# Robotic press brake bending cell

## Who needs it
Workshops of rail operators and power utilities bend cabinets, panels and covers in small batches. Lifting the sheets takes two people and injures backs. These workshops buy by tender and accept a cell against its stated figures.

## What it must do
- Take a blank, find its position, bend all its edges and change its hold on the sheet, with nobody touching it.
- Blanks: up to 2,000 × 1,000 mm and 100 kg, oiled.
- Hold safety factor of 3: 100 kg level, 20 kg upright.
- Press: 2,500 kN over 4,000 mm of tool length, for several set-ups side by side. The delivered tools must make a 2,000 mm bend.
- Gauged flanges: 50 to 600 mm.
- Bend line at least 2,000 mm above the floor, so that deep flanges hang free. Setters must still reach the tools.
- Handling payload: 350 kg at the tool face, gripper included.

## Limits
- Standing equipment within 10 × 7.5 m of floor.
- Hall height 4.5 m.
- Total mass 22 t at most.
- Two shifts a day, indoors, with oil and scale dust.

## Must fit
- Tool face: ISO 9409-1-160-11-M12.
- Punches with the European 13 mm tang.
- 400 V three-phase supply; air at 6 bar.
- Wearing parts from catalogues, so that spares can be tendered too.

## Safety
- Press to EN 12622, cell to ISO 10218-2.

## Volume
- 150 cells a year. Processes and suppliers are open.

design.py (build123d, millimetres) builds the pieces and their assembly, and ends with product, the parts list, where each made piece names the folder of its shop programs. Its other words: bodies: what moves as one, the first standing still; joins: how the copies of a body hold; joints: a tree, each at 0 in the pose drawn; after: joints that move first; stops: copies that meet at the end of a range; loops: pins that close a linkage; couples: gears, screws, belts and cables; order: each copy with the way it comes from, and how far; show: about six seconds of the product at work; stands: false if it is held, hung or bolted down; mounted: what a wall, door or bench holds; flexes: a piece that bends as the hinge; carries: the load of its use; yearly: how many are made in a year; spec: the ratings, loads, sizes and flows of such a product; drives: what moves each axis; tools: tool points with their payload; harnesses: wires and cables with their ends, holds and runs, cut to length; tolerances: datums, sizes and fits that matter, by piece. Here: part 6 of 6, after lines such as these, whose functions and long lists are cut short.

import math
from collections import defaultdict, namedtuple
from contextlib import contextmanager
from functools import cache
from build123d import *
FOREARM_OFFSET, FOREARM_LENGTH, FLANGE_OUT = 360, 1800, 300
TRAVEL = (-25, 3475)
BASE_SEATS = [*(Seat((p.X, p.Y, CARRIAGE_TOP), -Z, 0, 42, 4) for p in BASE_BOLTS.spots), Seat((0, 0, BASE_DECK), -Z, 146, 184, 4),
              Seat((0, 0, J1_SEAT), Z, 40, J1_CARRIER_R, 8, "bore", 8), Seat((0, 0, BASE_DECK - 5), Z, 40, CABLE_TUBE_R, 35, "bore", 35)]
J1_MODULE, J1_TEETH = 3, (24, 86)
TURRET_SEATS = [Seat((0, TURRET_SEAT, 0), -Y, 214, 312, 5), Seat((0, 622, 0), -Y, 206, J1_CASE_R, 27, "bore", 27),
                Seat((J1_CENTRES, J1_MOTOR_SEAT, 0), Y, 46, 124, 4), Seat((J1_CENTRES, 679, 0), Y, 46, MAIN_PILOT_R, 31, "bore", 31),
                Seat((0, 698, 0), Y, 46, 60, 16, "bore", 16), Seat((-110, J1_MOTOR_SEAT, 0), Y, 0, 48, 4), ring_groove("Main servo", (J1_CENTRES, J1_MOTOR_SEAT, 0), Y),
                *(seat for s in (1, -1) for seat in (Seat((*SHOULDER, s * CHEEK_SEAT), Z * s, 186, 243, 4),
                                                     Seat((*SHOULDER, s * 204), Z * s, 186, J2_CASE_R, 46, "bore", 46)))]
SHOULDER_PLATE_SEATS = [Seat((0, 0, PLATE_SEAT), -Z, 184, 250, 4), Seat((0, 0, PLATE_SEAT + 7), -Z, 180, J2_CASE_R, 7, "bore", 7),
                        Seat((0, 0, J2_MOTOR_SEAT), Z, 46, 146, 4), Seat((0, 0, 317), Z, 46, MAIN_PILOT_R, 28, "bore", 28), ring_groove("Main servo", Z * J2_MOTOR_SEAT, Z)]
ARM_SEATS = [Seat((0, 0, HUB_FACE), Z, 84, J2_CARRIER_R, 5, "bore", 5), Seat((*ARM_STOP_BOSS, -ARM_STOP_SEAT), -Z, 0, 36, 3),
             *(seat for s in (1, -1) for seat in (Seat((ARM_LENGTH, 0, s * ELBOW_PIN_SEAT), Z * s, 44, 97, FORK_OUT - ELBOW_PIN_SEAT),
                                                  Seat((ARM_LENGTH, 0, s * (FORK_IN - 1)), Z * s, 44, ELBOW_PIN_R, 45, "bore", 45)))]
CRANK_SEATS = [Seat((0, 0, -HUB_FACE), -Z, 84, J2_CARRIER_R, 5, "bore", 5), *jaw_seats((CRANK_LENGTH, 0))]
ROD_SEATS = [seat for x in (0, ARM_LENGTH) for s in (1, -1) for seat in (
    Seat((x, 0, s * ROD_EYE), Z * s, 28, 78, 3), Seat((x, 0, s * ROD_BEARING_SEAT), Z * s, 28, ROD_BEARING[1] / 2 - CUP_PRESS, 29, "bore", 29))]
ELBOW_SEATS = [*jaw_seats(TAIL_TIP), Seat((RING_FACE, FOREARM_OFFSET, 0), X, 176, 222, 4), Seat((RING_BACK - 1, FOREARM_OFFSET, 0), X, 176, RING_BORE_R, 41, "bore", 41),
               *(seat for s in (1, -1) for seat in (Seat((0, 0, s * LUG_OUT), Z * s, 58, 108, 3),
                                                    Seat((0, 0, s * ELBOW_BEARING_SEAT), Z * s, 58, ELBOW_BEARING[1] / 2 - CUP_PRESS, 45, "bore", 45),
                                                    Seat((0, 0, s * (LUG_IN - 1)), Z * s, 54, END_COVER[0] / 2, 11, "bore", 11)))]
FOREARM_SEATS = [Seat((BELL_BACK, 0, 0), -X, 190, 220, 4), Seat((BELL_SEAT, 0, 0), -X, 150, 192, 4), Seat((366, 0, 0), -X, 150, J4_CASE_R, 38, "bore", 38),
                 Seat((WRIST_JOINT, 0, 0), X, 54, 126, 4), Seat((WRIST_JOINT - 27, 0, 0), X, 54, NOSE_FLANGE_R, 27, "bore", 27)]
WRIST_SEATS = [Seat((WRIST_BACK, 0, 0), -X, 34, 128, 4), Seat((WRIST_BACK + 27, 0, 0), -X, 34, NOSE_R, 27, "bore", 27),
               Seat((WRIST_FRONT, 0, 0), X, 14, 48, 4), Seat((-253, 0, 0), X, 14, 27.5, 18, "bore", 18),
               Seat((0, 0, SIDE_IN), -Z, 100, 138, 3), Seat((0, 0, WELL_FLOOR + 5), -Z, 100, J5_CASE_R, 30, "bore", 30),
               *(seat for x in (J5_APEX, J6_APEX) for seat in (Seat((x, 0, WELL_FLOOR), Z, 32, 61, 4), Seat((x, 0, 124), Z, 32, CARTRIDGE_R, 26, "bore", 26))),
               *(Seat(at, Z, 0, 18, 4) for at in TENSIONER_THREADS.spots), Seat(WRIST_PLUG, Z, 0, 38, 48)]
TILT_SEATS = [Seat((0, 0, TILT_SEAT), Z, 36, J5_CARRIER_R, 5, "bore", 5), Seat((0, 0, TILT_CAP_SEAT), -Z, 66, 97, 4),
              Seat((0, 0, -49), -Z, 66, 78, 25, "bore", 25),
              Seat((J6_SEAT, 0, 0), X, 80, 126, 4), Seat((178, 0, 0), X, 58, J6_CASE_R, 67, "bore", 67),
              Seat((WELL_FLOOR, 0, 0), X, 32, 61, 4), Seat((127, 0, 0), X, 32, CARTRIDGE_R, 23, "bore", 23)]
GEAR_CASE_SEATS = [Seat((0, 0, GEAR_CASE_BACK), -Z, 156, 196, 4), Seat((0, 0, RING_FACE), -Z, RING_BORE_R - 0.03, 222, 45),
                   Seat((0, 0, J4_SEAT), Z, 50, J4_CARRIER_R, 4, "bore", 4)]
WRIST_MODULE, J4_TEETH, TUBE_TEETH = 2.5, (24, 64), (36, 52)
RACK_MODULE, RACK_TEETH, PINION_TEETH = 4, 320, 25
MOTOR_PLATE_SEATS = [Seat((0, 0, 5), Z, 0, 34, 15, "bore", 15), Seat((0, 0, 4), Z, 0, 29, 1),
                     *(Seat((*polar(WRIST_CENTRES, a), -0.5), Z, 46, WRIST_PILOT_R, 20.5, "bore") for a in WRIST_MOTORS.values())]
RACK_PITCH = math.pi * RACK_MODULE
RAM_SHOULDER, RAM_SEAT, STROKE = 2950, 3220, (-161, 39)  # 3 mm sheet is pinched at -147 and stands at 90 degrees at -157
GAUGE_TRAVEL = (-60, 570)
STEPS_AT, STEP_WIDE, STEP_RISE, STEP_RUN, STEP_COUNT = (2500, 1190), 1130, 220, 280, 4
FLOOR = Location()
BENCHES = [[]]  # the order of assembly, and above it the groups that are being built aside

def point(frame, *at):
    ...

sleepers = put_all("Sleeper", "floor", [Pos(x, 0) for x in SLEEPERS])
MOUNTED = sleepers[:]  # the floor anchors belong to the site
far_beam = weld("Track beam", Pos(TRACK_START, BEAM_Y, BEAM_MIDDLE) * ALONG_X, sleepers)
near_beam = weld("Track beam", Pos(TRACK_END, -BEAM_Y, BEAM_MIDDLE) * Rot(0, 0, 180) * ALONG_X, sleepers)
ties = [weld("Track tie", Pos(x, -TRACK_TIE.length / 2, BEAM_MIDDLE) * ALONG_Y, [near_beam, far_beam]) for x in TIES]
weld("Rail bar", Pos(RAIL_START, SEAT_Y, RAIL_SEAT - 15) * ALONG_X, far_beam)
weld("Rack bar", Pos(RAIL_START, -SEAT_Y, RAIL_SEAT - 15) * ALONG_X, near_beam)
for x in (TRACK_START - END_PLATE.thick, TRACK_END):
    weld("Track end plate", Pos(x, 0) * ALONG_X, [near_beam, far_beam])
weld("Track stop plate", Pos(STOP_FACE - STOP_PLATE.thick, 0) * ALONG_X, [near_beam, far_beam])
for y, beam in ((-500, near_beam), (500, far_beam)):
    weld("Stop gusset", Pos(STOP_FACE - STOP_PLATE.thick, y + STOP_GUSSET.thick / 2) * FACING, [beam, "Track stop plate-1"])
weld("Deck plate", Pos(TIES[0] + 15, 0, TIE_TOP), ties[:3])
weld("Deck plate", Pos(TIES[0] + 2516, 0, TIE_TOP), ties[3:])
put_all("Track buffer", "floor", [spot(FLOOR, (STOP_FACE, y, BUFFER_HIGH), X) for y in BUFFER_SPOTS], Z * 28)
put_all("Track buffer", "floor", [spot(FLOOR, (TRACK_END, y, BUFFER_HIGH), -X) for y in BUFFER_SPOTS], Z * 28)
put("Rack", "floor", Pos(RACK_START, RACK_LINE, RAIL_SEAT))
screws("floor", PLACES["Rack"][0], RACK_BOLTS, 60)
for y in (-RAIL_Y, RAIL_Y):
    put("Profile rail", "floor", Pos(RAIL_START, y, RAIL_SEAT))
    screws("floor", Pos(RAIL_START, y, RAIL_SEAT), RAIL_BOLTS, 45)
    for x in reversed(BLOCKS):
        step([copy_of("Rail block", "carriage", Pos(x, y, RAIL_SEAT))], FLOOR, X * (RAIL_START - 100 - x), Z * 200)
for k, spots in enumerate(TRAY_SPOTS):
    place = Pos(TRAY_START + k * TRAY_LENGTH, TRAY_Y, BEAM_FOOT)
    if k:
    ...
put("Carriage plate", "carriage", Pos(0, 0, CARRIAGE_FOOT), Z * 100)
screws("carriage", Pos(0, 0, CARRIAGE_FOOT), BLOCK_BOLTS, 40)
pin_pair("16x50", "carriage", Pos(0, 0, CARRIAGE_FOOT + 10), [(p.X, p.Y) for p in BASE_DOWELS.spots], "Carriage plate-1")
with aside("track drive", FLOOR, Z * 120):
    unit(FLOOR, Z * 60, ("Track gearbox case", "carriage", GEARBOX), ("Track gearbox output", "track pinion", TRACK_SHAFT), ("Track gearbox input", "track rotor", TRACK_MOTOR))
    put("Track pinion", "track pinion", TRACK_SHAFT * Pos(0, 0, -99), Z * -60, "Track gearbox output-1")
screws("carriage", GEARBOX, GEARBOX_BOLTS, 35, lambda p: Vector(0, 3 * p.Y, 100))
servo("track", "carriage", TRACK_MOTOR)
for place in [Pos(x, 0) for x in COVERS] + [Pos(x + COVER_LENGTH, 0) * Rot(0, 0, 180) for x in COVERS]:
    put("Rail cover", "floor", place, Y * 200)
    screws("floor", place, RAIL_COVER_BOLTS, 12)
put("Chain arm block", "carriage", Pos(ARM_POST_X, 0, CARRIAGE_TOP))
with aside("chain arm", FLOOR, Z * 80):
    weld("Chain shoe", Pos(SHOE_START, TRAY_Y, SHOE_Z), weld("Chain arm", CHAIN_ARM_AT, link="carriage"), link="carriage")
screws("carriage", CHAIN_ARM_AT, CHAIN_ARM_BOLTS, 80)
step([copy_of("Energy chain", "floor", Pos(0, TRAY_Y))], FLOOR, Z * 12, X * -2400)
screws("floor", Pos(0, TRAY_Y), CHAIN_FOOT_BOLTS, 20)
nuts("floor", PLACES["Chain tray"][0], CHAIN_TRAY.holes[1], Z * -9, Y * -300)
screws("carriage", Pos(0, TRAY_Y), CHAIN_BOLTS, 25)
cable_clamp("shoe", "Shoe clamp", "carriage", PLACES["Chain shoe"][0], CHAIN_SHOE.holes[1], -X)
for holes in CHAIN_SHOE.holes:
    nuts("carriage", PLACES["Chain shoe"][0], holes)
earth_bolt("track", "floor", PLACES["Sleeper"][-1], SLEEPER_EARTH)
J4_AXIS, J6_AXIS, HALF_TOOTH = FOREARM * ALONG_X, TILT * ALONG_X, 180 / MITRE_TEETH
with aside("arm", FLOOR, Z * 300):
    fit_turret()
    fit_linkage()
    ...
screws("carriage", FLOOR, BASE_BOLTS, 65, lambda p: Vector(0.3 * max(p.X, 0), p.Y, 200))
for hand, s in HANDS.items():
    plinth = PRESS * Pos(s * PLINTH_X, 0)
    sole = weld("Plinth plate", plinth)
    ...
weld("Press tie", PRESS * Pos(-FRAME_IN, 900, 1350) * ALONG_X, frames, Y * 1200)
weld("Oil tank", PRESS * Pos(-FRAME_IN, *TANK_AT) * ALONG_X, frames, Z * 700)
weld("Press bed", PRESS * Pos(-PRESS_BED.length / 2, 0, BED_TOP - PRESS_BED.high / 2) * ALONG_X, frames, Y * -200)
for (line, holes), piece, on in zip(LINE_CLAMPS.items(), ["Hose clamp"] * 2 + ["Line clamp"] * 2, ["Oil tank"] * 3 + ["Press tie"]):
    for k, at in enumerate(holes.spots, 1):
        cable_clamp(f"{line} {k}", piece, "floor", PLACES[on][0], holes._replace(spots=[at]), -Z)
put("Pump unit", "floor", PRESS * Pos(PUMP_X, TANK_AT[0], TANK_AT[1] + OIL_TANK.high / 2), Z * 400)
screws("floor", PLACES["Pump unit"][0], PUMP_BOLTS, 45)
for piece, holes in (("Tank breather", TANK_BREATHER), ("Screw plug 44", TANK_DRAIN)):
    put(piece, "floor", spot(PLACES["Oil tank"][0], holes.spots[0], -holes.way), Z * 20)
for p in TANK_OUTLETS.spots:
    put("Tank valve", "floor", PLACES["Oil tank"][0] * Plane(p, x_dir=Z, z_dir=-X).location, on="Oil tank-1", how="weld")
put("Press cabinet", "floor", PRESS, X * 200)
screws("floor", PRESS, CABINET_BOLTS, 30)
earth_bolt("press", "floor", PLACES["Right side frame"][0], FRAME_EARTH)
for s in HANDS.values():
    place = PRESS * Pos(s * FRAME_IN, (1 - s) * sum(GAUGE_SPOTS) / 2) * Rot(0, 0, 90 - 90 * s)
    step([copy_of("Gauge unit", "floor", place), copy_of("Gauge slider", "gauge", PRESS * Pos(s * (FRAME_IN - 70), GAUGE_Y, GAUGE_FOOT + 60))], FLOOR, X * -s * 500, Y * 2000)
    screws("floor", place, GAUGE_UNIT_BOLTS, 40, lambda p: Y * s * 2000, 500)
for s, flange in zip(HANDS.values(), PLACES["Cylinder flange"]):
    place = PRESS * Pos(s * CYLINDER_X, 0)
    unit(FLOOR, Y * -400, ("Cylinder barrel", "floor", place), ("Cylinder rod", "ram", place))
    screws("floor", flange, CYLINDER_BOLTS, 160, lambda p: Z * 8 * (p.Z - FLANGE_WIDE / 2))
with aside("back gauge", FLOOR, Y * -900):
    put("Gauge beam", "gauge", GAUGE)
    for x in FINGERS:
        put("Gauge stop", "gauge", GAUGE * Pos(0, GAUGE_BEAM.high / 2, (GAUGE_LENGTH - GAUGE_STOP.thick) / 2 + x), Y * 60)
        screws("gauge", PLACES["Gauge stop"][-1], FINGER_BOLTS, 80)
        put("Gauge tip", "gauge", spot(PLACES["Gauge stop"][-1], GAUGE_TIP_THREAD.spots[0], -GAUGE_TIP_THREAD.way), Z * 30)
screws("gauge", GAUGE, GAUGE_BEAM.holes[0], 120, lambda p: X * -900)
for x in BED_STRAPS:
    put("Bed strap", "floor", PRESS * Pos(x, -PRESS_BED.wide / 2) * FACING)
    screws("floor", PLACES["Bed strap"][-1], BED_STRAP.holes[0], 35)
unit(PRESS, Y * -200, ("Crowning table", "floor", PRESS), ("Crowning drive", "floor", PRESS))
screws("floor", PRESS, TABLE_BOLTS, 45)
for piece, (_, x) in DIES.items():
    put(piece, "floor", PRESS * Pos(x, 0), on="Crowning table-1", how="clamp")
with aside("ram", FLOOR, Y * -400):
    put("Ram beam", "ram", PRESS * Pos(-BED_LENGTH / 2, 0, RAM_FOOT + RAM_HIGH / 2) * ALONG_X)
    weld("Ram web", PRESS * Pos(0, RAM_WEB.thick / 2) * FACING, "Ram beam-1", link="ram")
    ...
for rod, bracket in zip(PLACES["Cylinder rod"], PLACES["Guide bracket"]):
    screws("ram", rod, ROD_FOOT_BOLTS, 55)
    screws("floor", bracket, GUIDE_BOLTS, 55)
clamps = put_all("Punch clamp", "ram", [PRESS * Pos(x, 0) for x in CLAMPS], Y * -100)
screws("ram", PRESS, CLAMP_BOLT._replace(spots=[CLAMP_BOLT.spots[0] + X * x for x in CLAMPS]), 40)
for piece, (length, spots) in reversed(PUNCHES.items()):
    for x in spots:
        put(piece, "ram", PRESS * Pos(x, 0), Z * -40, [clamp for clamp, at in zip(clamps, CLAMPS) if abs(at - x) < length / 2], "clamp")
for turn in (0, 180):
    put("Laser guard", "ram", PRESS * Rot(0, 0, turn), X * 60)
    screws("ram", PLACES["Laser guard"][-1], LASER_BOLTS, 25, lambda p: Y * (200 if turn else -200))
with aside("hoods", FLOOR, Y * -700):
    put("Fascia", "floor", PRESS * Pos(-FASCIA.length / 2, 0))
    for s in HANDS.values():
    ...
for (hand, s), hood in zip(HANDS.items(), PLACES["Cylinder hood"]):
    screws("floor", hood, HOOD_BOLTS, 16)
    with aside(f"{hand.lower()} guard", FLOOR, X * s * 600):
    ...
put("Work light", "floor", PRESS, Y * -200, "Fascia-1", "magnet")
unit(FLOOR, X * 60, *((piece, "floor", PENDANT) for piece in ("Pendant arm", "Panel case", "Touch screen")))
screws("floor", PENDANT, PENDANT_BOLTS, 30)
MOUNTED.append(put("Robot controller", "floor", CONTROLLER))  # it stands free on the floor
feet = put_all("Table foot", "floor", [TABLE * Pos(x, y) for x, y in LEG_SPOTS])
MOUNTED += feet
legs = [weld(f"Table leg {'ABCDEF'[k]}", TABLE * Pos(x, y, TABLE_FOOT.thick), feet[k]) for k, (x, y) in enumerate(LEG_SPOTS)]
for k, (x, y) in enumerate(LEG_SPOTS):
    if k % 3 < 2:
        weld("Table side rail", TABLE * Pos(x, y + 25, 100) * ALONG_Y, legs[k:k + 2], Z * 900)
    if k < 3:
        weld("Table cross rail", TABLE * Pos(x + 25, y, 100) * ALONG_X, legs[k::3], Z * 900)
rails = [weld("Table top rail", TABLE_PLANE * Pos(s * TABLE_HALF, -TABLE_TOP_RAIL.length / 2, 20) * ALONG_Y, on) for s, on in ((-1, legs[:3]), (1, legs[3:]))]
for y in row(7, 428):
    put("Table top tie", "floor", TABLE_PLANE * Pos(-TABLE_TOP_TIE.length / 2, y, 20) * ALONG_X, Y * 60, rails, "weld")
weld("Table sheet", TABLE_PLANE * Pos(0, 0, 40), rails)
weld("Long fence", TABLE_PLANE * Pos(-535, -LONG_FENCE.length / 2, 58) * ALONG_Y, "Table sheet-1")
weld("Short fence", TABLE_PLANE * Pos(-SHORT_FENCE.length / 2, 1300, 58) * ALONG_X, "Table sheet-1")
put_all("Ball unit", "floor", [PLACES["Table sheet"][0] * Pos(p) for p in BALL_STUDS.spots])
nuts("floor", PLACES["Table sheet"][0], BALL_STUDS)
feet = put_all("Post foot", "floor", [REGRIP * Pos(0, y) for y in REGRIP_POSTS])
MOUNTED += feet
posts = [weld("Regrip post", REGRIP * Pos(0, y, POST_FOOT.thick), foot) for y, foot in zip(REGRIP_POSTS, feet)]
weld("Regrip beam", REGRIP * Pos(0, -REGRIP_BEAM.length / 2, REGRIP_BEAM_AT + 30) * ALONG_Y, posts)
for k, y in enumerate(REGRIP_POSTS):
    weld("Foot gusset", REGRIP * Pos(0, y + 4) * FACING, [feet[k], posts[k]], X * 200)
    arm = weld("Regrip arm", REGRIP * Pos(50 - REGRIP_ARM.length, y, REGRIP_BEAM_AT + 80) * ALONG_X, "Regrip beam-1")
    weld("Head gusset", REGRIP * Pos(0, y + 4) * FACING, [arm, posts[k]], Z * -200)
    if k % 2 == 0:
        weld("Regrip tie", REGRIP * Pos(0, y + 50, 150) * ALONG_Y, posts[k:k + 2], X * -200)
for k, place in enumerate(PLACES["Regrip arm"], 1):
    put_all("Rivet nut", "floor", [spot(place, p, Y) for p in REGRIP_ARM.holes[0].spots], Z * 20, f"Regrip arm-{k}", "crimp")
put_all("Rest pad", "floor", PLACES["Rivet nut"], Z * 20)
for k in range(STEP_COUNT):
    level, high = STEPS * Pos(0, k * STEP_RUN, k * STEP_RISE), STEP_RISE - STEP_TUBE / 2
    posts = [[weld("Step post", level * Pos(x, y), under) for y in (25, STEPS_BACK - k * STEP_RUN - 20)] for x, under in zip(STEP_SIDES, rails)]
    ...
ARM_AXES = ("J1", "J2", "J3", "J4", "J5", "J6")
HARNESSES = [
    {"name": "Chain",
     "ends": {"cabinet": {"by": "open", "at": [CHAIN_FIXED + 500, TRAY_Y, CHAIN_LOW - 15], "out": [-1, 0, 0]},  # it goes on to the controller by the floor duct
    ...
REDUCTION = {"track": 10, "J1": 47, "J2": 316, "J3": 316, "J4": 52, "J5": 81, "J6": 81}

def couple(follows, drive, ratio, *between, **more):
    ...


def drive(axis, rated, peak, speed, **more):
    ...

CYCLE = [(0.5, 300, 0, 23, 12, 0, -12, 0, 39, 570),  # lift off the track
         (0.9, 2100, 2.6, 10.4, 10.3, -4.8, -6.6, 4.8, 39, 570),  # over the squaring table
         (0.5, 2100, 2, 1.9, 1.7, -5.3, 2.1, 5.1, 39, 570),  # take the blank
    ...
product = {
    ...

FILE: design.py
    "stops": [{"joint": "track", "at": at, "between": ["Carriage plate-1", buffer]} for at, buffer in zip(TRAVEL, ("Track buffer-1", "Track buffer-3"))]
    + [{"joint": "ram", "at": at, "between": ["Cylinder rod-1", "Cylinder barrel-1"]} for at in STROKE]
    + [{"joint": "back gauge", "at": at, "between": ["Gauge slider-1", "Gauge unit-1"]} for at in GAUGE_TRAVEL],
    "couples": [
        couple("track pinion", "track", -360 / (PINION_TEETH * RACK_PITCH), "Track pinion-1", "Rack-1"),
        couple("track rotor", "track pinion", REDUCTION["track"], "Track gearbox input-1", "Track gearbox output-1", unit=True),
        couple("J1 wheel", "J1", -REDUCTION["J1"], "J1 reducer centre gear-1", "J1 reducer case-1", unit=True),
        couple("J1 rotor", "J1 wheel", -J1_TEETH[1] / J1_TEETH[0], "J1 pinion-1", "J1 wheel-1"),
        couple("J2 rotor", "J2", REDUCTION["J2"], "Shoulder reducer input gear-1", "Shoulder reducer carrier-1", unit=True),
        couple("J3 rotor", "J3", -REDUCTION["J3"], "Shoulder reducer input gear-2", "Shoulder reducer carrier-2", unit=True),
        couple("J4 wheel", "J4", -REDUCTION["J4"], "J4 reducer centre gear-1", "J4 reducer case-1", unit=True),
        couple("J4 rotor", "J4 wheel", J4_TEETH[1] / J4_TEETH[0], "J4 pinion-1", "J4 wheel-1"),
        couple("J5 input", "J5", REDUCTION["J5"], "J5 reducer input gear-1", "J5 reducer carrier-1", unit=True),
        couple("J5 cross shaft", "J5 input", None, "Small pulley-1", "Large pulley-1", belt="J5 belt-1"),
        couple("outer tube", "J5 cross shaft", 1, "Mitre gear 40-1", "Mitre gear 20-1"),
        couple("J5 rotor", "J5 wheel", TUBE_TEETH[1] / TUBE_TEETH[0], "Tube pinion-1", "J5 wheel-1"),
        couple("J6 input", "J6", REDUCTION["J6"], "J6 reducer input gear-1", "J6 reducer carrier-1", unit=True),
        couple("J6 through shaft", "J6 input", -1, "Mitre gear 20-3", "Mitre gear 20-4"),
        couple("J6 cross shaft", "J6 through shaft", None, "Small pulley-2", "Small pulley-3", belt="J6 belt-1"),
        couple("inner tube", "J6 cross shaft", 1, "Mitre gear 30-1", "Mitre gear 20-2"),
        couple("J6 rotor", "J6 wheel", TUBE_TEETH[1] / TUBE_TEETH[0], "Tube pinion-2", "J6 wheel-1"),
    ],
    "drives": [
        drive("track", 8600, 21000, 1000), drive("J1", 4900, 12250, 80), drive("J2", 11760, 29400, 65), drive("J3", 11760, 29400, 65), drive("J4", 1500, 4400, 100),
        drive("J5", 1600, 4000, 100, **{"with": "J4"}), drive("J6", 1000, 2500, 150, **{"with": "J5"}),  # J6's motor turns with J4 as well
        # Both cylinders together. The speed is the approach's; they press at 7 mm/s, and their holding valves are the brake
        {"joint": "ram", "by": ["Cylinder barrel-1", "Cylinder rod-1"], "rated": 2500000, "peak": 2500000, "speed": 100, "brake": True},
        {"joint": "back gauge", "by": ["Gauge unit-1", "Gauge slider-1"], "rated": 2500, "peak": 7000, "speed": 400},  # both slides together
    ],
    "tools": [{"on": "Tool flange-1", "at": point(J6_AXIS, 0, 0, FLANGE_OUT), "payload_kg": 350}],
    "harnesses": HARNESSES,
    "order": BENCHES[0],
    "show": [{"move": dict(zip(("track", *ARM_AXES, "ram", "back gauge"), pose)), "seconds": seconds} for seconds, *pose in CYCLE],
    "carries": [{"on": [f"Step tread-{STEP_COUNT}"], "newtons": 1500}, {"on": ["Table sheet-1"], "newtons": 1200}],
    "stands": False,
    "mounted": MOUNTED,
    "tolerances": {piece: {"general": "ISO 2768-mK", "features": [{"at": point(FLOOR, Vector(s.at) + s.up * s.height / 2), "d": 2 * s.r1, "size": "H7"} for s in seats if s.wall]}
                   for piece, seats in (("Base", BASE_SEATS), ("Turret", TURRET_SEATS), ("Shoulder plate", SHOULDER_PLATE_SEATS), ("Lower arm", ARM_SEATS), ("Crank", CRANK_SEATS),
                                        ("Tie rod", ROD_SEATS), ("Elbow housing", ELBOW_SEATS), ("Gear case", GEAR_CASE_SEATS), ("Wrist motor plate", MOTOR_PLATE_SEATS),
                                        ("Forearm", FOREARM_SEATS), ("Wrist body", WRIST_SEATS), ("Tilt housing", TILT_SEATS))},
    "spec": {"grams": 19700000, "volts": 400},
}
